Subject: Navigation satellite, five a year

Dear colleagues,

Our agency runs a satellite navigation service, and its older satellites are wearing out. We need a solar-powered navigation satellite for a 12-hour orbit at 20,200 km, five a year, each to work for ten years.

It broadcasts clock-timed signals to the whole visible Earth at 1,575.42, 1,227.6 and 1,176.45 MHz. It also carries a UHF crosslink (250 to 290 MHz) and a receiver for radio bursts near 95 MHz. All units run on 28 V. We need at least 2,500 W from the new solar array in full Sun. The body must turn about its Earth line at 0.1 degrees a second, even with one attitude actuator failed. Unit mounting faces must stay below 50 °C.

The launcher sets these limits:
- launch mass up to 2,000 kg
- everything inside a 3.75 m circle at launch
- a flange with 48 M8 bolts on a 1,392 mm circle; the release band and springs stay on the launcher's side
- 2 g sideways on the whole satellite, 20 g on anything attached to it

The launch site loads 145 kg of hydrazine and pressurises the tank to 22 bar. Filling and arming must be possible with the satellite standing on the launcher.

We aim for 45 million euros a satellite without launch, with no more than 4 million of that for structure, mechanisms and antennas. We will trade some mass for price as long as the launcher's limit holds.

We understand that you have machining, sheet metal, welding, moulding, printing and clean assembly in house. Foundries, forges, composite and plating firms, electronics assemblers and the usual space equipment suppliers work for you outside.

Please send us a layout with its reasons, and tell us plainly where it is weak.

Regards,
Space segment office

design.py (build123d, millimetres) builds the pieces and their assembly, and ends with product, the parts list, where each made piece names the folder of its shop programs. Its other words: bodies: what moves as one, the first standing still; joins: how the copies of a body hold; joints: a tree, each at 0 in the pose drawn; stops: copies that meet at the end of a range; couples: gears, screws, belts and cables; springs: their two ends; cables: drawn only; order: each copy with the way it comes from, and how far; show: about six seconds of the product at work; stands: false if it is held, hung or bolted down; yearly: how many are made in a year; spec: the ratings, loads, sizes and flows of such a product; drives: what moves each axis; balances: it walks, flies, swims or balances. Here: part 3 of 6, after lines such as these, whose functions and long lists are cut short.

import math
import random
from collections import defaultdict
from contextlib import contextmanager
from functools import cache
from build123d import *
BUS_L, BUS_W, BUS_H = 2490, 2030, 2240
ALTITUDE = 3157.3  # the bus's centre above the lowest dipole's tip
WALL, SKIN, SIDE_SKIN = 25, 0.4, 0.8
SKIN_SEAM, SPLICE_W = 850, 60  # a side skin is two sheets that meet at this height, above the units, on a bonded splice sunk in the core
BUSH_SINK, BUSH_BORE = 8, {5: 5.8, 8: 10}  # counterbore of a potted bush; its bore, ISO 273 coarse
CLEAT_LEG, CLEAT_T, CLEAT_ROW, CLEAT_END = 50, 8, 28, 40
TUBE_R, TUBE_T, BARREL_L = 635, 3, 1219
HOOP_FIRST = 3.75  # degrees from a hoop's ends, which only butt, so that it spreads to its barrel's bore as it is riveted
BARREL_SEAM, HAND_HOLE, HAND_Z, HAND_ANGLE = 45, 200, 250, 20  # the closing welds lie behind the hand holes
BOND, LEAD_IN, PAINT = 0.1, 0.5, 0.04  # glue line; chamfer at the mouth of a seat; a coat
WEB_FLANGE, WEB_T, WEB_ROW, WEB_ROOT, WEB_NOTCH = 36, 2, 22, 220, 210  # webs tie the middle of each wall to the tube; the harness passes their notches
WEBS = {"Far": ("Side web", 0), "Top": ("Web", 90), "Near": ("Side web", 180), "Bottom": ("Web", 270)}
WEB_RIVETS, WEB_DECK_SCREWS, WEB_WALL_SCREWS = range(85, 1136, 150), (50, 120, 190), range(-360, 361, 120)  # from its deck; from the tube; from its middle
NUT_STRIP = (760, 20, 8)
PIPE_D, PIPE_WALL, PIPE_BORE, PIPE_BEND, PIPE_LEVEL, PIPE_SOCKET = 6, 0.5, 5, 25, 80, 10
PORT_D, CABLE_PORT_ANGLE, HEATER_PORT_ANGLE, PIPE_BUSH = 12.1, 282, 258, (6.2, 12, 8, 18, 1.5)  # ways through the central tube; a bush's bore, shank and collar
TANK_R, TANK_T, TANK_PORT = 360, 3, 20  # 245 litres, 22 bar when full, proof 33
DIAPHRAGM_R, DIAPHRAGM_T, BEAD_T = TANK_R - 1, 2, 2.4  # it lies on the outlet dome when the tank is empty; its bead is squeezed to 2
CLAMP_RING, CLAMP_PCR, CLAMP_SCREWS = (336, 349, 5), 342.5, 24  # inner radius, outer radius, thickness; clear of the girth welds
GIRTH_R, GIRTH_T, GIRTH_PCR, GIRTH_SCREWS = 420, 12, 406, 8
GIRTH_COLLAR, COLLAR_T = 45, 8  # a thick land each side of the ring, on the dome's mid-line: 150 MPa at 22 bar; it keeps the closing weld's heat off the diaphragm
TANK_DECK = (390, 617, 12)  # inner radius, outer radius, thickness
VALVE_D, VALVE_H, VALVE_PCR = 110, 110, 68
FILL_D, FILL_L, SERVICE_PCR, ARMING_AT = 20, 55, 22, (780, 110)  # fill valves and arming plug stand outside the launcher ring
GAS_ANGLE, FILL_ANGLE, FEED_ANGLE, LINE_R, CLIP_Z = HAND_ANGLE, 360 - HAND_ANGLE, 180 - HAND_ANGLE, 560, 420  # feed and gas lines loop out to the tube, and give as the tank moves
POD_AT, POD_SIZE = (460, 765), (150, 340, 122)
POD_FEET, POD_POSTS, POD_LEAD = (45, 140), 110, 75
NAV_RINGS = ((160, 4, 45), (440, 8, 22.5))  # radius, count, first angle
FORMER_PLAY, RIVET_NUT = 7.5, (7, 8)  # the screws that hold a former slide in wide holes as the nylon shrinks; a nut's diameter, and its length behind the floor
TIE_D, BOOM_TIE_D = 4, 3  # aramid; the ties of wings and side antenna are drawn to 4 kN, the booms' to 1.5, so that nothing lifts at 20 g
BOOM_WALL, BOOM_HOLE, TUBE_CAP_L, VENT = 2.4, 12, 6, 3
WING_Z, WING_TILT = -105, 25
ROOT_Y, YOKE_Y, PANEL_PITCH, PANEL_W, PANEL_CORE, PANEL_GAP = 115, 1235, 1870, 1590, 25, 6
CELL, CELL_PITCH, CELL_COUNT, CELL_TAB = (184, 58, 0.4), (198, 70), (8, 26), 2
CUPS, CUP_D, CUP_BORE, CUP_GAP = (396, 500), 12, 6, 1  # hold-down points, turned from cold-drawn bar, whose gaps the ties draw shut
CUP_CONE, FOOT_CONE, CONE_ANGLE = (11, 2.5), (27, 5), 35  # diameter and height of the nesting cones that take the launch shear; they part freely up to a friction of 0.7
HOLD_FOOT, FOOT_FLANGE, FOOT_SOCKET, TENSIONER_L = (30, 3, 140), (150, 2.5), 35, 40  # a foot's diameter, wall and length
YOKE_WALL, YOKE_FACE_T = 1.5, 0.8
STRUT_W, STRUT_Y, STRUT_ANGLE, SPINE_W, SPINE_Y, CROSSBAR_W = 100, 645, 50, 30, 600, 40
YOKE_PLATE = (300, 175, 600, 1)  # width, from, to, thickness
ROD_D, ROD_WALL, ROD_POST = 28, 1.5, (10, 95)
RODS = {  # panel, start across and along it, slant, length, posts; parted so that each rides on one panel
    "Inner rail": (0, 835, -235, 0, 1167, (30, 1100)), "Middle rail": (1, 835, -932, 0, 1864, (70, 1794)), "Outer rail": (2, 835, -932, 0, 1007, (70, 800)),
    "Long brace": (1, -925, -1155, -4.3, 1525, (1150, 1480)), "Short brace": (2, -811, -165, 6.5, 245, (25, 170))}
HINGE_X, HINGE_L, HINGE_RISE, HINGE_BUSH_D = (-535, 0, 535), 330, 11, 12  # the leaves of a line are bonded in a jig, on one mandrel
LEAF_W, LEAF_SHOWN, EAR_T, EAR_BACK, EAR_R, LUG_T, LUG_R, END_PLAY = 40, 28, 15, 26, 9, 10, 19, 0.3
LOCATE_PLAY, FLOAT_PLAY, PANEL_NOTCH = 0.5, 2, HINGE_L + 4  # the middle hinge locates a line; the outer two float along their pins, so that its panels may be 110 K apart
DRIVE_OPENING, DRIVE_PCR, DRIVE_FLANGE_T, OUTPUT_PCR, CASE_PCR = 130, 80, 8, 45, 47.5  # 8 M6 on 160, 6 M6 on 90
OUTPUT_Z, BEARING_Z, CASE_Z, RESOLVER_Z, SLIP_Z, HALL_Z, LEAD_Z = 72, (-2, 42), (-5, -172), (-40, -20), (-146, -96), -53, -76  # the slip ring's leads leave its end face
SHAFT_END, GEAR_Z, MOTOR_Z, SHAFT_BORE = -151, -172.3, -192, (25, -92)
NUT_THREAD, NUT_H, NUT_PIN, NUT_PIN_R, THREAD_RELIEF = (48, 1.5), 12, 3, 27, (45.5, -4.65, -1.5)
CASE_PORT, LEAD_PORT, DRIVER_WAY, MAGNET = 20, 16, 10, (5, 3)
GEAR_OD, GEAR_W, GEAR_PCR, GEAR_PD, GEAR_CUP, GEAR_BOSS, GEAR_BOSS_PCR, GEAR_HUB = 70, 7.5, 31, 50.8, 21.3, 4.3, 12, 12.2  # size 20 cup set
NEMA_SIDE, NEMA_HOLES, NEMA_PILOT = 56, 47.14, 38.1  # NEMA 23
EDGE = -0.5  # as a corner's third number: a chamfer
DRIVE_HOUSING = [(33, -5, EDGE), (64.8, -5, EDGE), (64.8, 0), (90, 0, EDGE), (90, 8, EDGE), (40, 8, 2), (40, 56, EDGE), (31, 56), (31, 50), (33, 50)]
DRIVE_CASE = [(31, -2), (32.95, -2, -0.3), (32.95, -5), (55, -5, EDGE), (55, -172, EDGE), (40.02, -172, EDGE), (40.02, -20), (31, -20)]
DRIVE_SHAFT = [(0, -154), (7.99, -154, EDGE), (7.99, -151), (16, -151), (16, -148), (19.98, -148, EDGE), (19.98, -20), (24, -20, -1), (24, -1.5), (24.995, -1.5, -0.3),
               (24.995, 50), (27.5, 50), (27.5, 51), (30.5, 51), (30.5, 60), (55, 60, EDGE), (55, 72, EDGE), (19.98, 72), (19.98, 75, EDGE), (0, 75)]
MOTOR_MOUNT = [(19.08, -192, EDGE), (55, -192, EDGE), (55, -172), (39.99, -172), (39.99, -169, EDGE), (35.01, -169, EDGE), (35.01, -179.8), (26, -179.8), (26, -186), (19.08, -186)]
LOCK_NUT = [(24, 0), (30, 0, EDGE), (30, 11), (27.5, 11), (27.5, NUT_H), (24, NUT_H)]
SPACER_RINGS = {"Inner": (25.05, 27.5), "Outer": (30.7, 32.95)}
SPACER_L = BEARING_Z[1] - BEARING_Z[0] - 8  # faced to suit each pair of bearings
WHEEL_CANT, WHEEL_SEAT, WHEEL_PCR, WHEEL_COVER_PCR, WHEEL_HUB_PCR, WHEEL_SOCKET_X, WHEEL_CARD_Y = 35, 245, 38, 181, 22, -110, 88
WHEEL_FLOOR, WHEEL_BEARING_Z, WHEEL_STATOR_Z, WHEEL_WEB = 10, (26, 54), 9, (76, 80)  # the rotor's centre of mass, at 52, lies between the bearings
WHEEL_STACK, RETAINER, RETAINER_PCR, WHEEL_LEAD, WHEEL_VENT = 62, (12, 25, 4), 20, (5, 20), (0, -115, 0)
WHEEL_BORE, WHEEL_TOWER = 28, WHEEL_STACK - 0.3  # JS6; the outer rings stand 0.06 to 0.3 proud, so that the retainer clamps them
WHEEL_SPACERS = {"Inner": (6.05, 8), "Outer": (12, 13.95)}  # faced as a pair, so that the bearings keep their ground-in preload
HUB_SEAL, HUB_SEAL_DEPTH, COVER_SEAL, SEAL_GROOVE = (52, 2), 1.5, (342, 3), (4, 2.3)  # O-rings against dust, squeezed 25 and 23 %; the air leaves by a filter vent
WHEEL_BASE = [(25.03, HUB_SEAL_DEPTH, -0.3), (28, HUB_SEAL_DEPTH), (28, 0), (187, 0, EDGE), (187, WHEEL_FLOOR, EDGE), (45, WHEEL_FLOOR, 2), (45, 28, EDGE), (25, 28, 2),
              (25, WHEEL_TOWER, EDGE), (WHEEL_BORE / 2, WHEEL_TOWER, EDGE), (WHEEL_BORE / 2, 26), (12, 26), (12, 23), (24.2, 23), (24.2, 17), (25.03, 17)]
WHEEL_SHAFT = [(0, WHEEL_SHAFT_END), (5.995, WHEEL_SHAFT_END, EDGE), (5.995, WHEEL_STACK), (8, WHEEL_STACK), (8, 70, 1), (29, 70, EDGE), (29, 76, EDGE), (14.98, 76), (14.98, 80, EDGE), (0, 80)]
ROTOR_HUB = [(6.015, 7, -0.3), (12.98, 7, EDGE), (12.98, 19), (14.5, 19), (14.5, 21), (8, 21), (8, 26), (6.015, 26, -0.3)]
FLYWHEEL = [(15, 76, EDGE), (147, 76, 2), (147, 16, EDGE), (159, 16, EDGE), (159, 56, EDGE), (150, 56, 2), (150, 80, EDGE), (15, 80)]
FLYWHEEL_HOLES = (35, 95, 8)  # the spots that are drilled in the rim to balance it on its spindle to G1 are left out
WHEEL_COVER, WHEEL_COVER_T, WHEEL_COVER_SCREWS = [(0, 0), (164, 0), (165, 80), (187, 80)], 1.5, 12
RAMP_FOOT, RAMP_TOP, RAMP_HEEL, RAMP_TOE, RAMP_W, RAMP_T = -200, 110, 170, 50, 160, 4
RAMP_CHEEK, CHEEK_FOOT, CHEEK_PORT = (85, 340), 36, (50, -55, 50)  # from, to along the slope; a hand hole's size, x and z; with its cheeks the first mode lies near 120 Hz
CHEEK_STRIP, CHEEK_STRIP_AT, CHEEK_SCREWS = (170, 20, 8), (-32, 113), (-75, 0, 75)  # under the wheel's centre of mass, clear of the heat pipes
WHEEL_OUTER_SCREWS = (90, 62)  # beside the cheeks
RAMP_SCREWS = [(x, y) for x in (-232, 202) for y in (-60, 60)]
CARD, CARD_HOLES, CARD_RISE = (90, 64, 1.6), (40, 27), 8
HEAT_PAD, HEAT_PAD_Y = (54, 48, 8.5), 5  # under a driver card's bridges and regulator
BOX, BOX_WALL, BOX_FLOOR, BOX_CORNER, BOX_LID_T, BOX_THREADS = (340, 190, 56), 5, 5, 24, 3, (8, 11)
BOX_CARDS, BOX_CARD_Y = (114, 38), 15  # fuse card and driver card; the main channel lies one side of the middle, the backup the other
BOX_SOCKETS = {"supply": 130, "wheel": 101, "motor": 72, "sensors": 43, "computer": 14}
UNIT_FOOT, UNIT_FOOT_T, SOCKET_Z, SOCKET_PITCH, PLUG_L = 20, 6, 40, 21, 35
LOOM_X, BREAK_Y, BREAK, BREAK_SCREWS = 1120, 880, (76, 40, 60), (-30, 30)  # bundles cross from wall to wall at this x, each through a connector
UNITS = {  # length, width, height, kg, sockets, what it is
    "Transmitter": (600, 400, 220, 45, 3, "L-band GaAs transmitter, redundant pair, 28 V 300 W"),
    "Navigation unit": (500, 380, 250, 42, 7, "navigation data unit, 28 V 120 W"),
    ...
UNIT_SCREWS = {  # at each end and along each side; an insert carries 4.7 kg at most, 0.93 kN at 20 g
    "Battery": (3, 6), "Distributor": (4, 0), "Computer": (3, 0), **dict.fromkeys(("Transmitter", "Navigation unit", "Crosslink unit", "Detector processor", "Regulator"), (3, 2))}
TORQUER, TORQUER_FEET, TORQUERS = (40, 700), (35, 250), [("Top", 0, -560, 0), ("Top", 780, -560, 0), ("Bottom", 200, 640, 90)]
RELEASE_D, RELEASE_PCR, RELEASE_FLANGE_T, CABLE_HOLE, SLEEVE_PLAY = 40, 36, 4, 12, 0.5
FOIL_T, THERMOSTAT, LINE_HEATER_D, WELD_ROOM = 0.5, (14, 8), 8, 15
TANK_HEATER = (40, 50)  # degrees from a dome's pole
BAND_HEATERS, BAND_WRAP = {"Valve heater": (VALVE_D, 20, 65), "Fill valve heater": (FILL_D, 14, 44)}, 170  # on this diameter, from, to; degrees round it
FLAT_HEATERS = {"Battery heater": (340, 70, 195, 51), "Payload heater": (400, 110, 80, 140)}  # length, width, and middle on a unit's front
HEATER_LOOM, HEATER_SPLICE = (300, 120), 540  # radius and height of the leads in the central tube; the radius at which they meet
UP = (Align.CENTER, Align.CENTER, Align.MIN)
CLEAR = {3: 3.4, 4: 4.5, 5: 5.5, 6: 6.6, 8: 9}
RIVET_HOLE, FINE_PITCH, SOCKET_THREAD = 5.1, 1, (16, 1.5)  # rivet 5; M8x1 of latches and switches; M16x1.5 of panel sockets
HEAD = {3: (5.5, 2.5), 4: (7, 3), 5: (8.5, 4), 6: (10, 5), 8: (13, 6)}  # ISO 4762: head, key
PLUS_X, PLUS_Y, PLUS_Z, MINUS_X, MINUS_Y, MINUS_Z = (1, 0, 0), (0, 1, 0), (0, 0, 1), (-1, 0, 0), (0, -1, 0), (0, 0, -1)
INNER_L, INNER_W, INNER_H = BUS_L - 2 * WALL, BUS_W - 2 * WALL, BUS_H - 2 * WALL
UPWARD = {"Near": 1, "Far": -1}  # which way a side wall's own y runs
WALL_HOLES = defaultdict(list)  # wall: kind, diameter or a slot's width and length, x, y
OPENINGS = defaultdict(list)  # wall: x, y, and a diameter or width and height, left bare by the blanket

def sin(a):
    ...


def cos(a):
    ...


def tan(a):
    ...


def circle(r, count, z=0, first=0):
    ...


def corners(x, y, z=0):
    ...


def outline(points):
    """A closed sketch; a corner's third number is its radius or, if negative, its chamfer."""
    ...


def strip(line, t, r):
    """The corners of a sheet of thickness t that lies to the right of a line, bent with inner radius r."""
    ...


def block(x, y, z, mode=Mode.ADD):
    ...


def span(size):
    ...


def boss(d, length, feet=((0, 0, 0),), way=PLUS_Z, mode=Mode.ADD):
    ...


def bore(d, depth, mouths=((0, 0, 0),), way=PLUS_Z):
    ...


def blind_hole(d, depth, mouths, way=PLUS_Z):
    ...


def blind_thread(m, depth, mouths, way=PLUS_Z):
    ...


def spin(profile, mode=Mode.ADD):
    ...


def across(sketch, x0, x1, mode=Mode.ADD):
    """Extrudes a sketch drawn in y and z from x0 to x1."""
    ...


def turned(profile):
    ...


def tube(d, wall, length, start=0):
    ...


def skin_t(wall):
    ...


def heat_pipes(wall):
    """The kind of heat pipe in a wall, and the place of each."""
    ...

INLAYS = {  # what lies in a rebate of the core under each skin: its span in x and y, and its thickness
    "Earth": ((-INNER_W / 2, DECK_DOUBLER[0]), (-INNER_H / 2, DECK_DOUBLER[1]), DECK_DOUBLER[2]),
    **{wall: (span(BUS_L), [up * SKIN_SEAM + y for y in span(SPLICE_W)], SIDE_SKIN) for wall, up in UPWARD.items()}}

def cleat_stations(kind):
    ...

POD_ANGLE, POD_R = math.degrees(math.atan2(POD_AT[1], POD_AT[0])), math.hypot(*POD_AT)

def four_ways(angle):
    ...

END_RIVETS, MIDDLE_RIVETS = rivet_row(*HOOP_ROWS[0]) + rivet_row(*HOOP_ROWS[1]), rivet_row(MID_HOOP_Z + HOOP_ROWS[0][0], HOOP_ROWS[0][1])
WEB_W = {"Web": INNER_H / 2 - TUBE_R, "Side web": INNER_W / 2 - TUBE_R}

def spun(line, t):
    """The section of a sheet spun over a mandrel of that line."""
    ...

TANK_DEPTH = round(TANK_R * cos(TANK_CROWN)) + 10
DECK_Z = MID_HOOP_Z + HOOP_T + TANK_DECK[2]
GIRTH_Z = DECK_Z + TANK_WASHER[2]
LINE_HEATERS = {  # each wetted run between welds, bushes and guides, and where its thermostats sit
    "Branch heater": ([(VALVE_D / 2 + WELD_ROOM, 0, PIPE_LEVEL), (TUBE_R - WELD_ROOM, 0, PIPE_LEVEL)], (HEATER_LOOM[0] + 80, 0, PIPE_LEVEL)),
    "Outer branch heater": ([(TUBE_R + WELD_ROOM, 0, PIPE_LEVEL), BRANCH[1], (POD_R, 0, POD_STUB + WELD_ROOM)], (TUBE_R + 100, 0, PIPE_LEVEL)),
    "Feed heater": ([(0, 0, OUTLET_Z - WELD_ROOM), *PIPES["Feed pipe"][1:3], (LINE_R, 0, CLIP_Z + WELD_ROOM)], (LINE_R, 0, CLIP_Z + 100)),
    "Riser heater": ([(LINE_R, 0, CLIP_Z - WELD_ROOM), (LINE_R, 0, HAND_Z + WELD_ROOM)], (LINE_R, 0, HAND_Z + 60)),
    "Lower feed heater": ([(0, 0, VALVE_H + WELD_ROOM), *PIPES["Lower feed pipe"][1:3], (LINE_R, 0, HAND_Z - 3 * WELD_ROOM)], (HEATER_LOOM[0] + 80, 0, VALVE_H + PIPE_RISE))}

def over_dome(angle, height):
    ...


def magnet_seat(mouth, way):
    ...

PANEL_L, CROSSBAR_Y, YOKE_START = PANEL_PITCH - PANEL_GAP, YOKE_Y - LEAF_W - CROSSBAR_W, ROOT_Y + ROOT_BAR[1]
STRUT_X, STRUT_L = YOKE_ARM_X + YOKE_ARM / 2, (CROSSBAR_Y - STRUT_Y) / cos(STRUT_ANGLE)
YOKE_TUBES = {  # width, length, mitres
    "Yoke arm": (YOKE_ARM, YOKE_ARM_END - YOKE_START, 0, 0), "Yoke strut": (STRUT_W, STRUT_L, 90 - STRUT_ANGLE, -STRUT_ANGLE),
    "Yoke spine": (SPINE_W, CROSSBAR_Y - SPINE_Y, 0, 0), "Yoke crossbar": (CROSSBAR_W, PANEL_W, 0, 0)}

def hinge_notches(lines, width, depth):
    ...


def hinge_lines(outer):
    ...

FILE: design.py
def rod_place(name):
    _, x, y, slant, *_ = RODS[name]
    return Pos(x, y) * Rot(0, 0, slant) * Rot(-90, 0, 0)


def post_places(name):
    outward = math.copysign(1, RODS[name][1])
    return [rod_place(name) * Pos(outward * ROD_D / 2, 0, z) * Rot(0, -90 * outward, 0) for z in RODS[name][5]]


@cache
def make_panel_core(index):
    with BuildPart() as core:
        with BuildSketch():
            Rectangle(PANEL_W, PANEL_L)
            hinge_notches(hinge_lines(index == 2), PANEL_NOTCH, LEAF_W)
        extrude(amount=PANEL_CORE / 2, both=True)
        bore(CUP_D + 2 * BOND, PANEL_CORE, corners(*CUPS, -PANEL_CORE / 2))
        bore(CABLE_HOLE, PANEL_CORE, [(0, 0, -PANEL_CORE / 2)])
        with Locations(*[at for name in RODS if RODS[name][0] == index for at in post_places(name)]):
            Cylinder((ROD_POST[0] + BOND) / 2, ROD_POST[1], align=UP, mode=Mode.SUBTRACT)
    return core.part


@cache
def make_cells():
    (rows, columns), (across_pitch, along_pitch) = CELL_COUNT, CELL_PITCH
    with BuildSketch() as string:
        Rectangle(CELL_TAB, along_pitch * (columns - 1))  # interconnects
        with GridLocations(0, along_pitch, 1, columns):
            Rectangle(*CELL[:2])
    with BuildPart() as cells:
        with BuildSketch():
            with Locations((0, along_pitch / 2)):
                Rectangle(across_pitch * (rows - 1), CELL_TAB)  # the flat two-pole harness that gathers the strings
            with GridLocations(across_pitch, 0, rows, 1):
                add(string.sketch)
        extrude(amount=CELL[2])
    return cells.part


STACK_PITCH = PANEL_CORE + 2 * HINGE_RISE
CUP_TOP = (STACK_PITCH - CUP_GAP) / 2
FOOT_REACH, TIE_REACH = ROOT_Y + STACK_PITCH - CUP_GAP, ROOT_Y + 3 * STACK_PITCH  # from the stowed inner and outer panel to the wall


def wing_releases(wall):
    stack = ROOT_Y - YOKE_Y + PANEL_PITCH / 2  # the middle of the stowed panels
    return [(stack + x, UPWARD[wall] * WING_Z + z) for z, x, _ in corners(*CUPS)]


def nesting_cone(sizes, z):
    d, height = sizes
    return [(d / 2, z), (d / 2 - height * tan(CONE_ANGLE), z + height)]


CUP_MOUTH, FOOT_BORE = CUP_CONE[0] - 0.2, HOLD_FOOT[0] / 2 - HOLD_FOOT[1]  # a cone seats before its shoulder
CUP_SOCKET = (CUP_MOUTH, (CUP_MOUTH - CUP_BORE) / 2 / tan(CONE_ANGLE))
CUP = [(CUP_D / 2, -CUP_TOP), (CUP_D / 2, CUP_TOP), *nesting_cone(CUP_CONE, CUP_TOP), (CUP_BORE / 2, CUP_TOP + CUP_CONE[1]), *nesting_cone(CUP_SOCKET, -CUP_TOP)[::-1]]
FOOT = [(FOOT_CONE[0] / 2, 0), (HOLD_FOOT[0] / 2, 0), (HOLD_FOOT[0] / 2, HOLD_FOOT[2]), (FOOT_BORE, HOLD_FOOT[2]), (FOOT_BORE, (FOOT_CONE[0] / 2 - FOOT_BORE) / tan(CONE_ANGLE))]
FLANGE_FLOOR = FOOT_REACH - HOLD_FOOT[2] - PANEL_CORE / 2 - SKIN
FLANGE = [(CUP_D / 2 + BOND, 0), (FOOT_FLANGE[0] / 2, 0), (FOOT_FLANGE[0] / 2, FOOT_FLANGE[1]), (19, FLANGE_FLOOR, 4), (19, FLANGE_FLOOR + FOOT_SOCKET, EDGE),
          (HOLD_FOOT[0] / 2 + BOND, FLANGE_FLOOR + FOOT_SOCKET, EDGE), (HOLD_FOOT[0] / 2 + BOND, FLANGE_FLOOR), (CUP_D / 2 + BOND, FLANGE_FLOOR)]


@cache
def make_cup():
    return turned(CUP)


@cache
def make_hold_down_foot():
    return turned(FOOT)


@cache
def make_foot_flange():
    return turned(FLANGE)


@cache
def make_tensioner(can=None):
    """Its sleeve is bonded; the nut on top draws the tie's threaded end up inside it, against disc springs if it has a can of them."""
    with BuildPart() as tensioner:
        with BuildSketch():
            RegularPolygon(5.5, 6, major_radius=False)
        extrude(amount=5 + (can[1] if can else 0))
        if can:
            boss(*can)
        boss(CUP_BORE - BOND, TENSIONER_L, way=MINUS_Z)
    return tensioner.part


@cache
def make_rod(name):
    with BuildPart() as rod:
        add(tube(ROD_D, ROD_WALL, RODS[name][4]))
        bore(ROD_POST[0] + BOND, ROD_D, [(-ROD_D / 2, 0, z) for z in RODS[name][5]], PLUS_X)
    return rod.part


@cache
def make_yoke_tube(name):
    width, length, start, end = YOKE_TUBES[name]
    w = width / 2
    with BuildPart() as part:
        extrude(outline([(-w * tan(start), -w), (length - w * tan(end), -w), (length + w * tan(end), w), (w * tan(start), w)]), PANEL_CORE / 2, both=True)
        block((-width, length + width), span(width - 2 * YOKE_WALL), span(PANEL_CORE - 2 * YOKE_WALL), Mode.SUBTRACT)
    return part.part


@cache
def make_yoke_face():
    root, tip, reach = STRUT_W / 2 / sin(STRUT_ANGLE), STRUT_W / 2 / cos(STRUT_ANGLE), STRUT_X + STRUT_L * sin(STRUT_ANGLE)
    with BuildPart() as face:
        with BuildSketch():
            add(outline([(0, YOKE_START), (STRUT_X, YOKE_START), (STRUT_X, STRUT_Y - root), (reach + tip, CROSSBAR_Y), (PANEL_W / 2, CROSSBAR_Y), (PANEL_W / 2, YOKE_Y - PANEL_GAP / 2), (0, YOKE_Y - PANEL_GAP / 2)]))
            add(outline([(SPINE_W / 2, STRUT_Y + root, 5), (STRUT_X, STRUT_Y + root), (reach - tip, CROSSBAR_Y, 5), (SPINE_W / 2, CROSSBAR_Y, 5)]), mode=Mode.SUBTRACT)
            mirror(about=Plane.YZ)
            with Locations((0, (YOKE_START + SPINE_Y) / 2)):
                SlotOverall(SPINE_Y - YOKE_START - 30, SPINE_W, rotation=90, mode=Mode.SUBTRACT)
            hinge_notches([YOKE_Y], HINGE_L + 2, LEAF_SHOWN)
        extrude(amount=YOKE_FACE_T)
    return face.part


@cache
def make_yoke_plate():
    width, y0, y1, t = YOKE_PLATE
    with BuildPart() as plate:
        with BuildSketch():
            with Locations((0, (y0 + y1) / 2)):
                RectangleRounded(width, y1 - y0, 30)
            with Locations((0, y1 - 80)):
                SlotOverall(120, 20, rotation=90, mode=Mode.SUBTRACT)  # harness
        extrude(amount=t)
    return plate.part


DIODE_BOX = (60, 60, 8)


@cache
def make_diode_box():
    with BuildPart() as box:
        Box(*DIODE_BOX, align=UP)
        fillet(box.edges().filter_by(Axis.Z), 4)
    return box.part


@cache
def make_release():
    with BuildPart() as unit:
        spin([(3, -12), (3, FOOT_CONE[1], -2), *nesting_cone(FOOT_CONE, 0)[::-1], (RELEASE_D / 2, 0), (RELEASE_D / 2, -WALL), (15, -WALL), (15, -WALL - 55, 3), (0, -WALL - 55), (0, -12)])
        block(span(RELEASE_D + 2), span(2 * RELEASE_PCR + 14), (-WALL - RELEASE_FLANGE_T, -WALL))
        bore(CLEAR[5], RELEASE_FLANGE_T, circle(RELEASE_PCR, 2, -WALL, 90), MINUS_Z)
    return unit.part


# ======== Wing drive

@cache
def make_drive_housing():
    with BuildPart() as housing:
        spin(DRIVE_HOUSING)
        bore(CLEAR[6], DRIVE_FLANGE_T, circle(DRIVE_PCR, 8))
        bore(CLEAR[5], DRIVE_FLANGE_T - CASE_Z[0], circle(CASE_PCR, 6, CASE_Z[0], 30))
    return housing.part


@cache
def make_drive_case():
    with BuildPart() as case:
        spin(DRIVE_CASE)
        blind_thread(5, 14, circle(CASE_PCR, 6, CASE_Z[0], 30), MINUS_Z)
        blind_thread(5, 14, circle(CASE_PCR, 6, CASE_Z[1], 30))
        bore(8, 120, [(-60, 0, HALL_Z)], PLUS_X)  # M8x1, zero switches
        bore(CASE_PORT, 60, [(0, 0, z) for z in (HALL_Z, LEAD_Z)], PLUS_Y)  # leads and vent
    return case.part


@cache
def make_drive_shaft():
    d, z0, z1 = THREAD_RELIEF
    with BuildPart() as shaft:
        spin(DRIVE_SHAFT)
        add(tube(d + 4, 2, z1 - z0, z0), mode=Mode.SUBTRACT)
        bore(SHAFT_BORE[0], 200, [(0, 0, SHAFT_BORE[1])])
        bore(LEAD_PORT, 30, [(0, 0, LEAD_Z)], PLUS_X)  # harness to the slip rings
        magnet_seat((20, 0, HALL_Z), MINUS_X)  # zero mark
        bore(6, 12, circle(OUTPUT_PCR, 6, OUTPUT_Z), MINUS_Z)
        bore(DRIVER_WAY, 12, circle(CASE_PCR, 6, OUTPUT_Z, 30), MINUS_Z)  # for the case's screws and their driver
        blind_thread(3, 7, circle(GEAR_BOSS_PCR, 8, SHAFT_END))
    return shaft.part


@cache
def make_lock_nut():
    with BuildPart() as nut:
        spin(LOCK_NUT)
        blind_hole(NUT_PIN, 4, circle(NUT_PIN_R, 4))  # pin spanner
    return nut.part


@cache
def make_bearing_spacer(kind):
    inner, outer = SPACER_RINGS[kind]
    return tube(2 * outer, outer - inner, SPACER_L)


@cache
def make_motor_mount():
    with BuildPart() as mount:
        spin(MOTOR_MOUNT)
        bore(CLEAR[5], CASE_Z[1] - MOTOR_Z, circle(CASE_PCR, 6, MOTOR_Z, 30))
        bore(3, GEAR_Z - GEAR_W - MOTOR_Z, circle(GEAR_PCR, 12, MOTOR_Z))
        blind_thread(4, 7.5, corners(NEMA_HOLES / 2, NEMA_HOLES / 2, MOTOR_Z))
    return mount.part


@cache
def make_ring(inner, outer, width):
    """One ring of a bought bearing, bush, resolver or washer."""
    return tube(outer, (outer - inner) / 2, width)


@cache
def make_thin_bearing_outer():
    return turned([(33, 0, -0.3), (33, 8, -0.3), (30.2, 8), (30.2, 6), (27.85, 6), (27.85, 2), (30.2, 2), (30.2, 0)])  # with its balls and cage


@cache
def make_slip_rings():
    length = SLIP_Z[1] - SLIP_Z[0]
    with BuildPart() as rings:
        add(tube(58, 9, length))
        for k in range(1, 12):
            add(tube(58, 1.5, 1.5, k * length / 12 - 0.75), mode=Mode.SUBTRACT)
    return rings.part


@cache
def make_circular_spline():
    with BuildPart() as ring:
        spin([(0.501 * GEAR_PD, 0), (GEAR_OD / 2, 0, -0.7), (GEAR_OD / 2, GEAR_W, -0.7), (0.501 * GEAR_PD, GEAR_W)])
        bore(3.5, GEAR_W, circle(GEAR_PCR, 12))
    return ring.part


@cache
def make_flexspline():
    r, low = 0.4965 * GEAR_PD, -GEAR_CUP
    with BuildPart() as cup:
        spin([(8, low), (16, low), (16, low + 0.3), (r - 0.3, low + 0.3, 2.4), (r - 0.3, -0.6), (r, 0), (r, GEAR_W), (r - 0.9, GEAR_W), (r - 0.9, low + 0.9, 1.8), (16, low + 0.9), (16, low + GEAR_BOSS), (8, low + GEAR_BOSS)])
        bore(3.5, GEAR_BOSS, circle(GEAR_BOSS_PCR, 8, low))
    return cup.part


@cache
def make_wave_generator():
    with BuildPart() as plug:
        spin([(4.5, 0), (0.475 * GEAR_PD, 0), (0.475 * GEAR_PD, GEAR_W - 0.3), (10.45, GEAR_W - 0.3), (10.45, GEAR_HUB), (4.5, GEAR_HUB)])
        block(span(3), (0, 5.9), (0, GEAR_HUB), Mode.SUBTRACT)  # keyway
    return plug.part

@cache
def make_stepper():
    with BuildPart() as motor:
        block(span(NEMA_SIDE), span(NEMA_SIDE), (-NEMA_SIDE, 0))
        with Locations(*corners(NEMA_SIDE / 2, NEMA_SIDE / 2, -NEMA_SIDE)):
            Box(20, 20, NEMA_SIDE - 6, align=UP, mode=Mode.SUBTRACT)
        boss(NEMA_PILOT, 1.6)
        block(span(16), (NEMA_SIDE / 2, NEMA_SIDE / 2 + 8), (-50, -40))  # plug
        bore(CLEAR[4], 6, corners(NEMA_HOLES / 2, NEMA_HOLES / 2), MINUS_Z)
        bore(12.1, 50, [(0, 0, 2)], MINUS_Z)
    return motor.part


MOTOR_TIP = GEAR_Z - MOTOR_Z - 0.2


@cache
def make_stepper_shaft():
    shoulder = GEAR_Z - GEAR_HUB - MOTOR_Z
    with BuildPart() as shaft:
        spin([(0, -47.9), (6, -47.9), (6, shoulder), (4.49, shoulder), (4.49, MOTOR_TIP, -0.3), (0, MOTOR_TIP)])
        block(span(2.98), (-5.7, -3), (shoulder + 1, MOTOR_TIP - 1))  # key
        bore(4, 13, [(0, 0, MOTOR_TIP)], MINUS_Z)
    return shaft.part


# ======== Reaction wheel

WHEEL_CARD_HOLES = [(x, y + WHEEL_CARD_Y, WHEEL_FLOOR) for x, y, _ in corners(*CARD_HOLES)]
WHEEL_ON_RAMP = Pos(RAMP_FOOT, 0, RAMP_T) * Rot(0, -WHEEL_CANT, 0) * Pos(WHEEL_SEAT, 0, 0)


def wheel_cheek():
    """A side of the bracket, folded down from the slope to the wall and out into a foot."""
    t, side, drop, r = RAMP_T, RAMP_W / 2 + 3 * RAMP_T, 4 * RAMP_T, 5
    low, high = (point(WHEEL_ON_RAMP, s - WHEEL_SEAT, 0, -drop) for s in RAMP_CHEEK)
    x0, x1 = (CHEEK_STRIP_AT[0] + x for x in span(CHEEK_STRIP[0] + 2 * t))
    with BuildPart() as cheek:
        shoulder = outline(strip([(RAMP_W / 2 - t, 0), (side, 0), (side, -drop)], t, r))
        extrude(WHEEL_ON_RAMP * (Plane.YZ.offset(RAMP_CHEEK[0] - WHEEL_SEAT) * shoulder), RAMP_CHEEK[1] - RAMP_CHEEK[0])
        extrude(Plane.XZ.offset(-side) * outline([(low.X, low.Z), (x0, drop), (x1, drop), (high.X, high.Z)]), t)
        across(outline(strip([(side, drop), (side, t), (side + CHEEK_FOOT, t)], t, r)), x0, x1)
        bore(CHEEK_PORT[0], t, [(CHEEK_PORT[1], side, CHEEK_PORT[2])], MINUS_Y)
        bore(CLEAR[5], t, [(CHEEK_STRIP_AT[0] + x, CHEEK_STRIP_AT[1], 0) for x in CHEEK_SCREWS])
    return cheek.part


@cache
def make_wheel_bracket():
    t, crest = RAMP_T, RAMP_T + (RAMP_TOP - RAMP_FOOT) * tan(WHEEL_CANT)
    line = [(RAMP_FOOT - RAMP_TOE, t), (RAMP_FOOT, t), (RAMP_TOP, crest), (RAMP_HEEL, t), (RAMP_HEEL + RAMP_TOE, t)]
    with BuildPart() as bracket:
        extrude(Plane.XZ * outline(strip(line, t, 5)), RAMP_W / 2, both=True)
        bore(CLEAR[5], t, [(x, y, 0) for x, y in RAMP_SCREWS])
        for cheek in (wheel_cheek(), wheel_cheek().mirror(Plane.XZ)):
            add(cheek)
        with Locations(WHEEL_ON_RAMP):
            bore(CLEAR[5], t, circle(WHEEL_PCR, 4, first=45) + corners(*WHEEL_OUTER_SCREWS), MINUS_Z)
            bore(30, t, [(WHEEL_SOCKET_X, 0, 0)], MINUS_Z)
    return bracket.part


@cache
def make_wheel_base():
    with BuildPart() as base:
        spin(WHEEL_BASE)
        blind_thread(5, 14, circle(WHEEL_PCR, 4, first=45))
        bore(5, WHEEL_FLOOR, corners(*WHEEL_OUTER_SCREWS))
        add(tube(sum(COVER_SEAL) + SEAL_GROOVE[0], *SEAL_GROOVE, WHEEL_FLOOR - SEAL_GROOVE[1]), mode=Mode.SUBTRACT)
        bore(4, WHEEL_FLOOR, circle(WHEEL_COVER_PCR, WHEEL_COVER_SCREWS))
        blind_thread(3, 6.5, WHEEL_CARD_HOLES, MINUS_Z)
        blind_thread(3, 8, circle(RETAINER_PCR, 3, WHEEL_TOWER), MINUS_Z)
        bore(SOCKET_THREAD[0], WHEEL_FLOOR, [(WHEEL_SOCKET_X, 0, 0)])
        bore(8, WHEEL_FLOOR, [WHEEL_VENT])  # M8x1
        bore(WHEEL_LEAD[0], 50, [(0, 0, WHEEL_LEAD[1])], PLUS_X)  # the stator's leads
    return base.part


@cache
def make_wheel_shaft():
    with BuildPart() as shaft:
        spin(WHEEL_SHAFT)
        blind_thread(4, 12, [(0, 0, WHEEL_SHAFT[0][1])])
        bore(5, 10, circle(WHEEL_HUB_PCR, 4, WHEEL_WEB[0]), MINUS_Z)
    return shaft.part


@cache
def make_rotor_hub():
    return turned(ROTOR_HUB)


WHEEL_SPACER_L = WHEEL_BEARING_Z[1] - WHEEL_BEARING_Z[0] - 8


@cache
def make_wheel_spacer(kind):
    inner, outer = WHEEL_SPACERS[kind]
    return tube(2 * outer, outer - inner, WHEEL_SPACER_L)


@cache
def make_bearing_retainer():
    inner, outer, t = RETAINER
    with BuildPart() as retainer:
        add(tube(2 * outer, outer - inner, t))
        bore(CLEAR[3], t, circle(RETAINER_PCR, 3))
    return retainer.part


@cache
def make_filter_vent():
    with BuildPart() as vent:
        with BuildSketch():
            RegularPolygon(6, 6, major_radius=False)
        extrude(amount=6)
        boss(8, 8, way=MINUS_Z)
        bore(4, 12, [(0, 0, -8)])  # up to its porous disc
    return vent.part


@cache
def make_flywheel():
    d, r, count = FLYWHEEL_HOLES
    with BuildPart() as wheel:
        spin(FLYWHEEL)
        with PolarLocations(WHEEL_HUB_PCR, 4):
            Hole(CLEAR[5] / 2)
        with PolarLocations(r, count):
            Hole(d / 2)
    return wheel.part


@cache
def make_wheel_cover():
    with BuildPart() as cover:
        spin(spun(WHEEL_COVER, WHEEL_COVER_T))
        bore(CLEAR[4], WHEEL_COVER_T, circle(WHEEL_COVER_PCR, WHEEL_COVER_SCREWS, WHEEL_COVER[-1][1]), MINUS_Z)
    return cover.part


@cache
def make_wheel_stator():
    return turned([(17.5, 0), (18.8, 0), (18.8, -4, -1), (23.2, -4, -1), (23.2, 0), (25, 0), (25, 8), (23.2, 8), (23.2, 13, -1), (18.8, 13, -1), (18.8, 8), (17.5, 8)])


# ======== Electrics

@cache
def make_card():
    with BuildPart() as card:
        Box(*CARD, align=UP)
        bore(3.2, CARD[2], corners(*CARD_HOLES))
    return card.part


BOX_CARD_HOLES = [(side * at + y, BOX_CARD_Y + x, BOX_FLOOR + CARD_RISE) for side in (-1, 1) for at in BOX_CARDS for x, y, _ in corners(*CARD_HOLES)]
BOX_LID_HOLES = corners(BOX[0] / 2 - 6, BOX[1] / 2 - 6)


def unit_feet(length, width, ends=2, sides=0):
    at_ends = [(x, round((k / (ends - 1) - 0.5) * (width - 2 * UNIT_FOOT)), 0) for x in span(length + UNIT_FOOT) for k in range(ends)]
    return at_ends + [(round(((k + 0.5) / sides - 0.5) * length), y, 0) for y in span(width + UNIT_FOOT) for k in range(sides)]


@cache
def make_drive_box():
    length, width, height = BOX
    with BuildPart() as box:
        Box(*BOX, align=UP)
        Box(length + 2 * UNIT_FOOT, width, BOX_FLOOR, align=UP)
        with BuildSketch(Plane.XY.offset(BOX_FLOOR)):
            RectangleRounded(length - 2 * BOX_WALL, width - 2 * BOX_WALL, BOX_CORNER)
        extrude(amount=height, mode=Mode.SUBTRACT)
        boss(7, CARD_RISE, BOX_CARD_HOLES, MINUS_Z)
        blind_thread(3, BOX_THREADS[0], BOX_CARD_HOLES, MINUS_Z)
        blind_thread(4, BOX_THREADS[1], [(x, y, height) for x, y, _ in BOX_LID_HOLES], MINUS_Z)
        bore(SOCKET_THREAD[0], BOX_WALL, [(side * x, -width / 2, SOCKET_Z) for side in (-1, 1) for x in BOX_SOCKETS.values()], PLUS_Y)
        bore(CLEAR[5], BOX_FLOOR, unit_feet(length, width))
    return box.part


@cache
def make_drive_box_lid():
    with BuildPart() as lid:
        Box(*BOX[:2], BOX_LID_T, align=UP)
        bore(CLEAR[4], BOX_LID_T, BOX_LID_HOLES)
        Hole(VENT / 2)
    return lid.part


@cache
def make_connector():
    """A panel socket with its keyed plug; the thread points down."""
    with BuildPart() as connector:
        spin([(0, -10), (8, -10, EDGE), (8, 0), (7.5, 4), (7.5, 22), (4.5, PLUG_L), (0, PLUG_L)])
        with BuildSketch():
            RegularPolygon(9.5, 6, major_radius=False)
        extrude(amount=4)
    return connector.part


@cache
def make_heat_pad():
    with BuildPart() as pad:
        Box(*HEAT_PAD, align=UP)
    return pad.part


@cache
def make_arming_plug():
    with BuildPart() as plug:
        Box(2 * SERVICE_PCR + 14, 30, UNIT_FOOT_T, align=UP)
        spin([(0, 0), (11, 0), (11, 14), (14, 14), (14, 36, 2), (0, 36)])
        bore(CLEAR[5], UNIT_FOOT_T, circle(SERVICE_PCR, 2))
    return plug.part


@cache
def make_harness_connector():
    """A socket on its foot, mated with the side wall's plug."""
    with BuildPart() as connector:
        Box(*BREAK, align=UP)
        Box(20, BREAK[1] + 2 * UNIT_FOOT, UNIT_FOOT_T, align=UP)
        bore(CLEAR[5], UNIT_FOOT_T, [(0, y, 0) for y in BREAK_SCREWS])
    return connector.part


def unit_sockets(name):
    """Where each socket lies along a unit's face, and how high."""
    length, count = UNITS[name][0], UNITS[name][4]
    rows = math.ceil(count * SOCKET_PITCH / length)
    return [((k // rows - (math.ceil(count / rows) - 1) / 2) * SOCKET_PITCH, SOCKET_Z + k % rows * SOCKET_PITCH) for k in range(count)]


@cache
def make_unit(name):
    length, width, height, *_ = UNITS[name]
    feet = unit_feet(length, width, *UNIT_SCREWS.get(name, ()))
    with BuildPart() as unit:
        Box(length + 2 * UNIT_FOOT, width, UNIT_FOOT_T, align=UP)
        with Locations(*feet):
            Box(UNIT_FOOT, UNIT_FOOT, UNIT_FOOT_T, align=UP)
        if name == "Battery":
            Box(length, width, height / 3, align=UP)
            with GridLocations(length / 6, width / 4, 6, 4):
                add(turned([(0, UNIT_FOOT_T), (45, UNIT_FOOT_T), (45, height, -25), (0, height)]))
        else:
            Box(length, width, height, align=UP)
            with Locations((0, 0, height)):
                with GridLocations(length / 4, 0, 4, 1):  # pockets between the lid's ribs
                    Box(length / 4 - 14, width - 24, 8, mode=Mode.SUBTRACT)
        boss(18, PLUG_L, [(x, -width / 2, z) for x, z in unit_sockets(name)], MINUS_Y)
        bore(CLEAR[6], UNIT_FOOT_T, feet)
    return unit.part


@cache
def make_flat_heater(name):
    with BuildPart() as heater:
        Box(*FLAT_HEATERS[name][:2], FOIL_T, align=UP)
        boss(*THERMOSTAT)
    return heater.part


FEED_R, FEED_PCR = 100, 88


@cache
def make_feed_network():
    with BuildPart() as feed:
        boss(2 * FEED_R, UNIT_FOOT_T)
        boss(2 * FEED_R - 50, PIPE_LEVEL + 15)
        for _, count, first in NAV_RINGS:  # a socket for each helix
            for way in circle(1, count, first=first):
                boss(8, FEED_R - 15, [(0, 0, 20)], way)
        boss(12, FEED_R - 10, [(0, 0, PIPE_LEVEL)], *circle(1, 1, first=CABLE_PORT_ANGLE))
        bore(CLEAR[5], UNIT_FOOT_T, circle(FEED_PCR, 4))
    return feed.part


@cache
def make_torque_rod():
    d, length = TORQUER
    with BuildPart() as rod:
        boss(d, length, [(0, -length / 2, SOCKET_Z)], PLUS_Y)
        with GridLocations(0, 2 * TORQUER_FEET[1], 1, 2):  # saddles
            Box(2 * TORQUER_FEET[0] + 16, 24, UNIT_FOOT_T, align=UP)
            Box(d + 8, 24, SOCKET_Z + d / 2 + 4, align=UP)
        bore(CLEAR[5], UNIT_FOOT_T, corners(*TORQUER_FEET))
    return rod.part


# ======== Standard parts

@cache
def make_screw(m, length):
    head, key = HEAD[m]
    with BuildPart() as screw:
        spin([(0, -length), (m / 2, -length, -m / 10), (m / 2, 0), (head / 2, 0), (head / 2, m), (0, m)])
        with BuildSketch(Plane.XY.offset(m)):
            RegularPolygon(key / 2, 6, major_radius=False)
        extrude(amount=-0.55 * m, mode=Mode.SUBTRACT)
    return screw.part


@cache
def make_dowel(d, length):
    return turned([(0, 0), (d / 2, 0, -d / 20), (d / 2, length, -d / 20), (0, length)])


@cache
def make_o_ring(inner, cord):
    with BuildPart() as ring:
        Torus((inner + cord) / 2, cord / 2)
    return ring.part


@cache
def make_rivet(grip):
    return turned([(0, -grip - 3), (2.5, -grip - 2.5), (4.35, -grip), (2.5, -grip), (2.5, 0), (4.35, 0), (2.5, 2.5), (0, 3)])


@cache
def make_rivet_nut(grip):
    r, length = RIVET_NUT[0] / 2, grip + RIVET_NUT[1]
    return turned([(2.5, 0), (r, 0), (r, grip), (r + 1.5, grip), (r, grip + 1.5), (r, length), (2.5, length)])


@cache
def make_standoff():
    with BuildPart() as standoff:
        with BuildSketch():
            RegularPolygon(2.75, 6, major_radius=False)
        extrude(amount=CARD_RISE)
        boss(3, 6, way=MINUS_Z)
        bore(3, 6, [(0, 0, CARD_RISE)], MINUS_Z)
    return standoff.part


# ======== Where each copy stands, what holds it, and when it goes in

BUS = Pos(0, 0, ALTITUDE)
FLIP, TO_X, TO_MINUS_X, TO_Y = Rot(180, 0, 0), Rot(0, 90, 0), Rot(0, -90, 0), Rot(-90, 0, 0)
WALLS = {  # the middle of each outer face, z outward
    "Near": BUS * Pos(0, -BUS_W / 2, 0) * Rot(90, 0, 0), "Top": BUS * Pos(0, 0, BUS_H / 2), "Far": BUS * Pos(0, BUS_W / 2, 0) * TO_Y, "Bottom": BUS * Pos(0, 0, -BUS_H / 2) * FLIP,
    "Aft": BUS * Plane((-BUS_L / 2, 0, 0), MINUS_Y, MINUS_X).location, "Earth": BUS * Plane((BUS_L / 2, 0, 0), PLUS_Y, PLUS_X).location}
PLACES, BODIES, SEATS = defaultdict(list), defaultdict(list, bus=[]), {}
JOINS, JOINTS, STOPS, SPRINGS, COUPLES, DRIVES, CABLES, ORDER = [], [], [], [], [], [], [], []
BENCHES, ENDS, SLEEVES = [ORDER], defaultdict(list), {}


def point(frame, *p):
    return (frame * Pos(*p)).position


def way_of(frame, way):
    return [round(v, 6) for v in point(frame, *way) - frame.position]


def xyz(p):
    return [round(v, 3) for v in p]


def outside(wall, x, y, turn=0):
    return WALLS[wall] * Pos(x, y) * Rot(0, 0, turn)


def inside(wall, x, y, turn=0):
    return WALLS[wall] * Pos(x, y, -WALL) * FLIP * Rot(0, 0, turn)


def put(piece, at, body="bus"):
    PLACES[piece].append(at)
    name = f"{piece}-{len(PLACES[piece])}"
    BODIES[body].append(name)
    SEATS[name] = at
    return name


def step(names, frame, way=PLUS_Z, travel=100):
    BENCHES[-1].append({"put": list(names), "from": way_of(frame, way), "travel": travel})


def then_aside(frame, move):
    """The last step's way out goes on by another move."""
    last = BENCHES[-1][-1]
    last["path"] = [xyz(Vector(last.pop("from")) * last.pop("travel")), way_of(frame, move)]


def join(kind, name, *others):
    JOINS.extend([name, other, kind] for other in others)


def fit(piece, at, way=PLUS_Z, travel=100, body="bus", **joins):
    """Puts one copy in from a way in its own coordinates, and joins it to those named."""
    name = put(piece, at, body)
    step([name], at, way, travel)
    for kind, others in joins.items():
        join(kind, name, *others)
    return name


def fit_all(piece, places, way=PLUS_Z, travel=100, body="bus", **joins):
    names = [put(piece, at, body) for at in places]
    step(names, places[0], way, travel)
    for kind, others in joins.items():
        for name in names:
            join(kind, name, *others)
    return names


@contextmanager
def group(name, frame, way=PLUS_Z, travel=500):
    BENCHES.append([])
    yield
    steps = BENCHES.pop()
    BENCHES[-1].append({"group": name, "steps": steps})
    step(["@" + name], frame, way, travel)


def on_wall(wall, p):
    q = point(WALLS[wall].inverse(), *p)
    return round(q.X, 3), round(q.Y, 3)


def pot(wall, kind, d, frame, spots=((0, 0, 0),)):
    """A potted insert, counterbored bush or through spool, or a plain hole, in a wall."""
    WALL_HOLES[wall].extend((kind, d, *on_wall(wall, point(frame, *p))) for p in spots)


def bare(wall, frame, *size):
    OPENINGS[wall].append((*on_wall(wall, frame.position), *size))


def screws(m, length, frame, spots, z, body="bus", into=None, travel=None, **joins):
    fit_all(f"Screw M{m}x{length}", [frame * Pos(p[0], p[1], z) for p in spots], travel=travel or length + 10, body=body, **joins)
    if into:
        pot(into, "insert", m, frame, spots)


def spacers(wall, length, frame, spots):
    fit_all(f"Spacer {length}", [frame * Pos(p[0], p[1]) for p in spots])
    for p in spots if wall not in UPWARD else ():
        bare(wall, frame * Pos(p[0], p[1]), 20)


def cable(d, finish, route):
    """A cable through (body, point) corners, each rounded to four diameters or more."""
    route = route[:1] + [b for a, b in zip(route, route[1:]) if (b[1] - a[1]).length > 0.01]
    route = route[:1] + [b for a, b, c in zip(route, route[1:], route[2:]) if a[0] != c[0] or (b[1] - a[1]).get_angle(c[1] - b[1]) > 0.1] + route[-1:]
    points = [p for _, p in route]
    ways = [(b - a).normalized() for a, b in zip(points, points[1:])]
    room = [(b - a).length * (0.9 if k in (0, len(ways) - 1) else 0.48) for k, (a, b) in enumerate(zip(points, points[1:]))]
    through = [[route[0][0], xyz(points[0]), xyz(ways[0])]]
    for k, (body, p) in enumerate(route[1:-1]):
        a, b = ways[k], ways[k + 1]
        back = min(max(5 * d * tan(a.get_angle(b) / 2), d), room[k], room[k + 1])
        through += [[body, xyz(p - a * back), xyz(a)], [body, xyz(p + b * back), xyz(b)]]
    CABLES.append({"d": d, "finish": finish, "through": through + [[route[-1][0], xyz(points[-1]), xyz(ways[-1])]]})


def via(frame, *spots, body="bus"):
    return [(body, point(frame, *p)) for p in spots]


POWER, SIGNAL, COAX, FIRING, BLACK, ARAMID = "#c23b22 plastic", "white plastic", "#c9a66b plastic", "yellow plastic", "black plastic", "#b9a04a plastic"
LOOM_RISE = 30  # the harness above the inner face of a wall; its ties and bonded mounts every 120 are left out


def feed_through(wall, frame):
    """A hole in a wall, lined with a sleeve as the wall is bonded."""
    pot(wall, "hole", CABLE_HOLE, frame)
    name = put("Cable sleeve", frame * Pos(0, 0, -WALL))
    SLEEVES[wall].append(name)
    join("glue", name, f"{wall} core-1")


def lead_in(name, wall, frame, *spots):
    """A lead that comes through the wall at a frame, for the harness to take up."""
    feed_through(wall, frame)
    ENDS[name].append((wall, via(frame, *spots, (0, 0, -WALL - LOOM_RISE))))


def sandwich(wall):
    frame, t, (pipe, places) = WALLS[wall], skin_t(wall), heat_pipes(wall)
    core = fit(f"{wall} core", frame * Pos(0, 0, t - WALL))
    if places:
        fit_all(pipe, [SEATS[core] * at for at in places], glue=[core])
    inlays, skins = ([], []), []
    if wall in INLAYS:
        piece, y = ("Skin splice", UPWARD[wall] * SKIN_SEAM) if wall in UPWARD else ("Deck doubler", 0)
        inlays = [[fit(piece, frame * Pos(0, y, z), way, glue=[core])] for z, way in ((-t - INLAYS[wall][2], PLUS_Z), (t - WALL, MINUS_Z))]
    for piece in (f"{wall} main skin", f"{wall} edge skin") if wall in UPWARD else (f"{wall} skin",):
        skins.append(fit(piece, frame * Pos(0, 0, -t), glue=[core, *inlays[0]]))
        fit(piece, frame * Pos(0, 0, -WALL), MINUS_Z, glue=[core, *inlays[1]])
    step([], frame)
    SLEEVES[wall] = BENCHES[-1][-1]["put"]
    return skins


def release_unit(wall, at, *lead):
    fit("Release unit", at, MINUS_Z)
    screws(5, 16, at * FLIP, circle(RELEASE_PCR, 2, first=90), WALL + RELEASE_FLANGE_T, into=wall)
    pot(wall, "hole", RELEASE_D + 2 * BOND, at)
    bare(wall, at, HOLD_FOOT[0] + 4)
    ENDS["releases"].append((wall, via(WALLS[wall], *((x, y, -WALL - SOCKET_Z) for x, y in lead))))


def tie(at, holder, body, *run, piece="Tensioner", d=TIE_D):
    """A tensioner, and its tie as it hangs once it is cut at the wall."""
    fit(piece, at, body=body, glue=[holder])
    cable(d, ARAMID, via(at, (0, 0, -TENSIONER_L), *run, body=body))


def cleat_frame(a, b):
    """In the corner of two walls, with its y leg on a and its z leg on b."""
    na, nb = (Vector(way_of(WALLS[w], MINUS_Z)) for w in (a, b))
    return Plane(point(WALLS[a], 0, 0, -WALL) + point(WALLS[b], 0, 0, -WALL) - BUS.position, nb.cross(na), na).location


def cleat_kind(a, b):
    return "Long" if not {a, b} & {"Aft", "Earth"} else "Upright" if {a, b} & set(UPWARD) else "Cross"


def screw_to_cleats(wall, others):
    spots = [on_wall(wall, point(cleat_frame(wall, other), x, CLEAT_ROW, 0)) for other in others for x in cleat_stations(cleat_kind(wall, other))]
    pot(wall, "bush", 5, WALLS[wall], spots)
    screws(5, 25, WALLS[wall], spots, -skin_t(wall) - BUSH_SINK)


def cleats(wall, others):
    fit_ins = [put(f"{cleat_kind(wall, other)} cleat", cleat_frame(wall, other)) for other in others]
    step(fit_ins, WALLS[wall], MINUS_Z)
    screw_to_cleats(wall, others)


SIDES = ["Near", "Top", "Far", "Bottom"]
SKINS = {}


def webs(turn):
    return [(kind, BUS * Rot(a, 0, 0) * Rot(0, turn, 0) * Pos((BARREL_L - INNER_L) / 2, TUBE_R, -WEB_ROW)) for kind, a in WEBS.values()]


def fit_web(kind, web, way):
    sheet = fit(kind, web, way, BUS_L)
    fit_all("Rivet", [web * Pos(x - BARREL_L / 2, WEB_T, WEB_ROW) * TO_Y for x in WEB_RIVETS], travel=20)
    fit("Nut strip", web * Pos(0, WEB_W[kind] - WEB_T - NUT_STRIP[2] / 2, WEB_ROW) * TO_Y, MINUS_Y, glue=[sheet])


def screw_web(web, deck):
    screws(5, 16, web * Pos(-BARREL_L / 2, 0, WEB_ROW) * TO_X, [(0, y) for y in WEB_DECK_SCREWS], WEB_T, into=deck, travel=130)
    then_aside(web, (0, 0, BUS_W))


def on_tube(deck, angle, z):
    return deck * Rot(0, 0, angle) * Pos(TUBE_R, 0, z) * TO_X


def rivet_hoop(deck, rivets):
    for angle, z, _ in rivets:
        fit("Long rivet", on_tube(deck, angle, z), travel=20)


def build_barrel(name, deck, way, ports):
    with group(name, deck, way, 700):
        barrel = fit("Barrel", deck * Rot(0, 0, BARREL_SEAM))
        fit("Hoop", deck * Rot(0, 0, -HOOP_FIRST), MINUS_Z, glue=[barrel])
        rivet_hoop(deck, END_RIVETS)
        join("glue", barrel, *[fit("Pipe bush", on_tube(deck, a, PIPE_LEVEL), travel=20) for a in ports])
    return barrel


def line_heater(piece, at, pipe):
    """Winds a heater on a pipe, and gives the start of its lead."""
    name = put(piece, at)
    BENCHES[-1].append({"put": [name], "in_place": "wound"})
    join("glue", name, pipe)
    x, _, z = LINE_HEATERS[piece][1]
    return via(at, (x, LINE_HEATER_D / 2 - FOIL_T + THERMOSTAT[1], z), (x, 35, z))


def heater_lead(floor, angle, start):
    """A lead inside the central tube, from that angle round to the splice at its port."""
    (r, z), turn = HEATER_LOOM, (HEATER_PORT_ANGLE - angle + 180) % 360 - 180
    count = math.ceil(abs(turn) / 45)
    arc = [circle(r, 1, z, angle + turn * k / count)[0] for k in range(count)]
    cable(2, POWER, start + via(floor, *arc) + via(floor * Rot(0, 0, HEATER_PORT_ANGLE), (HEATER_SPLICE - 100, 0, z), (HEATER_SPLICE, 0, PIPE_LEVEL)))


def band_heater(piece, at, valve):
    fit(piece, at, PLUS_Y, 20, glue=[valve])
    then_aside(at, (0, 0, 1300))
    d, z0, z1 = BAND_HEATERS[piece]
    return via(at, *((0, (d + FOIL_T) / 2 + THERMOSTAT[1] + out, (z0 + z1) / 2) for out in (0, 25)))


def heat_lower_pipes(floor, pipes, riser):
    for a in (*four_ways(POD_ANGLE), FILL_ANGLE):
        at = floor * Rot(0, 0, a)
        heater_lead(floor, a + 7, line_heater("Branch heater", at, pipes[a]))
        lead = line_heater("Outer branch heater", at, pipes[a])
        ENDS["heaters"].append(("Aft", lead + [("bus", lead[-1][1] + Vector(LOOM_RISE, 0, 0))]))
    heater_lead(floor, FEED_ANGLE + 7, line_heater("Lower feed heater", SEATS[riser], riser))
    lead = band_heater("Fill valve heater", SEATS["Fill valve-1"], "Fill valve-1")
    hole = outside("Aft", *on_wall("Aft", lead[-1][1]))
    lead_in("heaters", "Aft", hole, *(point(hole.inverse(), *p) for _, p in lead))
    bare("Aft", hole, CABLE_HOLE)
    ENDS["heaters"].append(("Aft", via(floor * Rot(0, 0, HEATER_PORT_ANGLE), (HEATER_SPLICE, 0, PIPE_LEVEL), (TUBE_R + 100, 0, PIPE_LEVEL))))


def build_lower_pipes(floor):
    """All that is welded while the tube is open; gives the two fittings that wait for the tank's pipes."""
    valve = fit("Latch valve", floor, travel=1300)
    screws(5, 16, floor, circle(VALVE_PCR, 4, first=30), UNIT_FOOT_T, into="Aft")
    heater_lead(floor, 90, band_heater("Valve heater", floor, valve))
    ENDS["valve"].append(("Aft", via(floor * Rot(0, 0, CABLE_PORT_ANGLE), (VALVE_D / 2 + 20, 0, PIPE_LEVEL), (TUBE_R + 100, 0, PIPE_LEVEL))))
    pipes = {a: fit("Branch pipe", floor * Rot(0, 0, a), PLUS_X, 700, weld=[valve]) for a in (*four_ways(POD_ANGLE), FILL_ANGLE)}
    gas, feed = floor * Rot(0, 0, GAS_ANGLE), floor * Rot(0, 0, FEED_ANGLE)
    pipes[GAS_ANGLE] = fit("Lower gas pipe", gas, PLUS_X, 200)
    for a, pipe in pipes.items():
        x, y = POD_R * cos(a), -POD_R * sin(a)
        at = outside("Aft", x, y, 180 if x > 0 else 0)
        pot("Aft", "hole", 16, at)
        if a in (GAS_ANGLE, FILL_ANGLE):
            fit("Gas valve" if a == GAS_ANGLE else "Fill valve", at, weld=[pipe])
            screws(5, 16, at, circle(SERVICE_PCR, 2), UNIT_FOOT_T, into="Aft")
            bare("Aft", at, 2 * SERVICE_PCR + 18)
        else:
            fit("Thruster module", at, weld=[pipe])
            screws(5, 16, at, corners(*POD_FEET), UNIT_FOOT_T, into="Aft")
            bare("Aft", at, POD_SIZE[0] + 4, POD_SIZE[1] - 20)
            lead_in("thrusters", "Aft", outside("Aft", x, y + math.copysign(POD_LEAD, y)), (0, 0, 0))
    elbow = fit("Weld elbow", gas * Pos(LINE_R, 0, PIPE_LEVEL), MINUS_X, 30, weld=[pipes[GAS_ANGLE]])
    then_aside(floor, (0, 0, 1300))
    riser = fit("Lower feed pipe", feed, travel=1300, weld=[valve])
    sleeve = fit("Weld sleeve", feed * Pos(LINE_R, 0, HAND_Z - PIPE_SOCKET), travel=1300, weld=[riser])
    heat_lower_pipes(floor, pipes, riser)
    return sleeve, elbow


def weld_dome(pole, seat):
    dome = fit("Tank dome", pole, MINUS_Z, 400, weld=[seat])  # electron beam, right through the wall
    return dome, fit("Tank boss", pole * Pos(0, 0, -TANK_T) * FLIP, weld=[dome])


def heat_dome(floor, dome, *run):
    """The upper dome's lead comes down through one of the tank deck's lightening holes."""
    angle, middle = 270, sum(TANK_HEATER) / 2
    at = SEATS[dome] * Rot(0, 0, -angle if run else angle)
    fit("Tank heater", at, MINUS_Z, 200, glue=[dome])
    lead = via(at, *(over_dome(middle, FOIL_T / 2 + THERMOSTAT[1] + out) for out in (0, 30)))
    heater_lead(floor, angle, lead + via(floor * Rot(0, 0, angle), *((sum(TANK_DECK[:2]) / 2, 0, z) for z in run)))


def build_tank(floor, sleeve, elbow):
    girth, feed = floor * Pos(0, 0, GIRTH_Z), floor * Rot(0, 0, FEED_ANGLE)
    with group("tank on its deck", floor, travel=1300):
        deck = fit("Tank deck", floor * Pos(0, 0, DECK_Z - TANK_DECK[2]))
        fit("Pipe bush", floor * Rot(0, 0, GAS_ANGLE) * Pos(LINE_R, 0, DECK_Z), glue=[deck])
        fit_all("Tank washer", [floor * Pos(p) for p in circle(GIRTH_PCR, GIRTH_SCREWS, DECK_Z)], glue=[deck])
        with group("tank", floor):
            with group("outlet half", floor):
                ring = fit("Girth ring", girth)
                collars = [fit("Girth collar", girth * Pos(0, 0, z), way, weld=[ring]) for z, way in ((-GIRTH_COLLAR, MINUS_Z), (GIRTH_T, PLUS_Z))]
                wet, outlet = weld_dome(girth * Pos(0, 0, -GIRTH_COLLAR - TANK_DEPTH), collars[0])
            fit("Diaphragm", girth, travel=500)
            fit("Clamp ring", girth * Pos(0, 0, GIRTH_T + DIAPHRAGM_T))
            screws(4, 12, girth, circle(CLAMP_PCR, CLAMP_SCREWS), GIRTH_T + DIAPHRAGM_T + CLAMP_RING[2])
            dry, inlet = weld_dome(girth * Pos(0, 0, GIRTH_T + GIRTH_COLLAR + TANK_DEPTH) * FLIP, collars[1])
        screws(6, 25, girth, circle(GIRTH_PCR, GIRTH_SCREWS), GIRTH_T)
        heat_dome(floor, wet)
        heat_dome(floor, dry, GIRTH_Z + 150, GIRTH_Z - 250)
        pipe = fit("Feed pipe", feed, MINUS_Z, weld=[outlet, sleeve])  # orbital TIG; the lower ends through the hand holes
        fit("Upper gas pipe", floor * Rot(0, 0, GAS_ANGLE), travel=1600, weld=[inlet, elbow])
        heater_lead(floor, FEED_ANGLE + 7, line_heater("Feed heater", feed, pipe))
    heater_lead(floor, FEED_ANGLE + 7, line_heater("Riser heater", feed, pipe))  # through a hand hole, after the closing weld
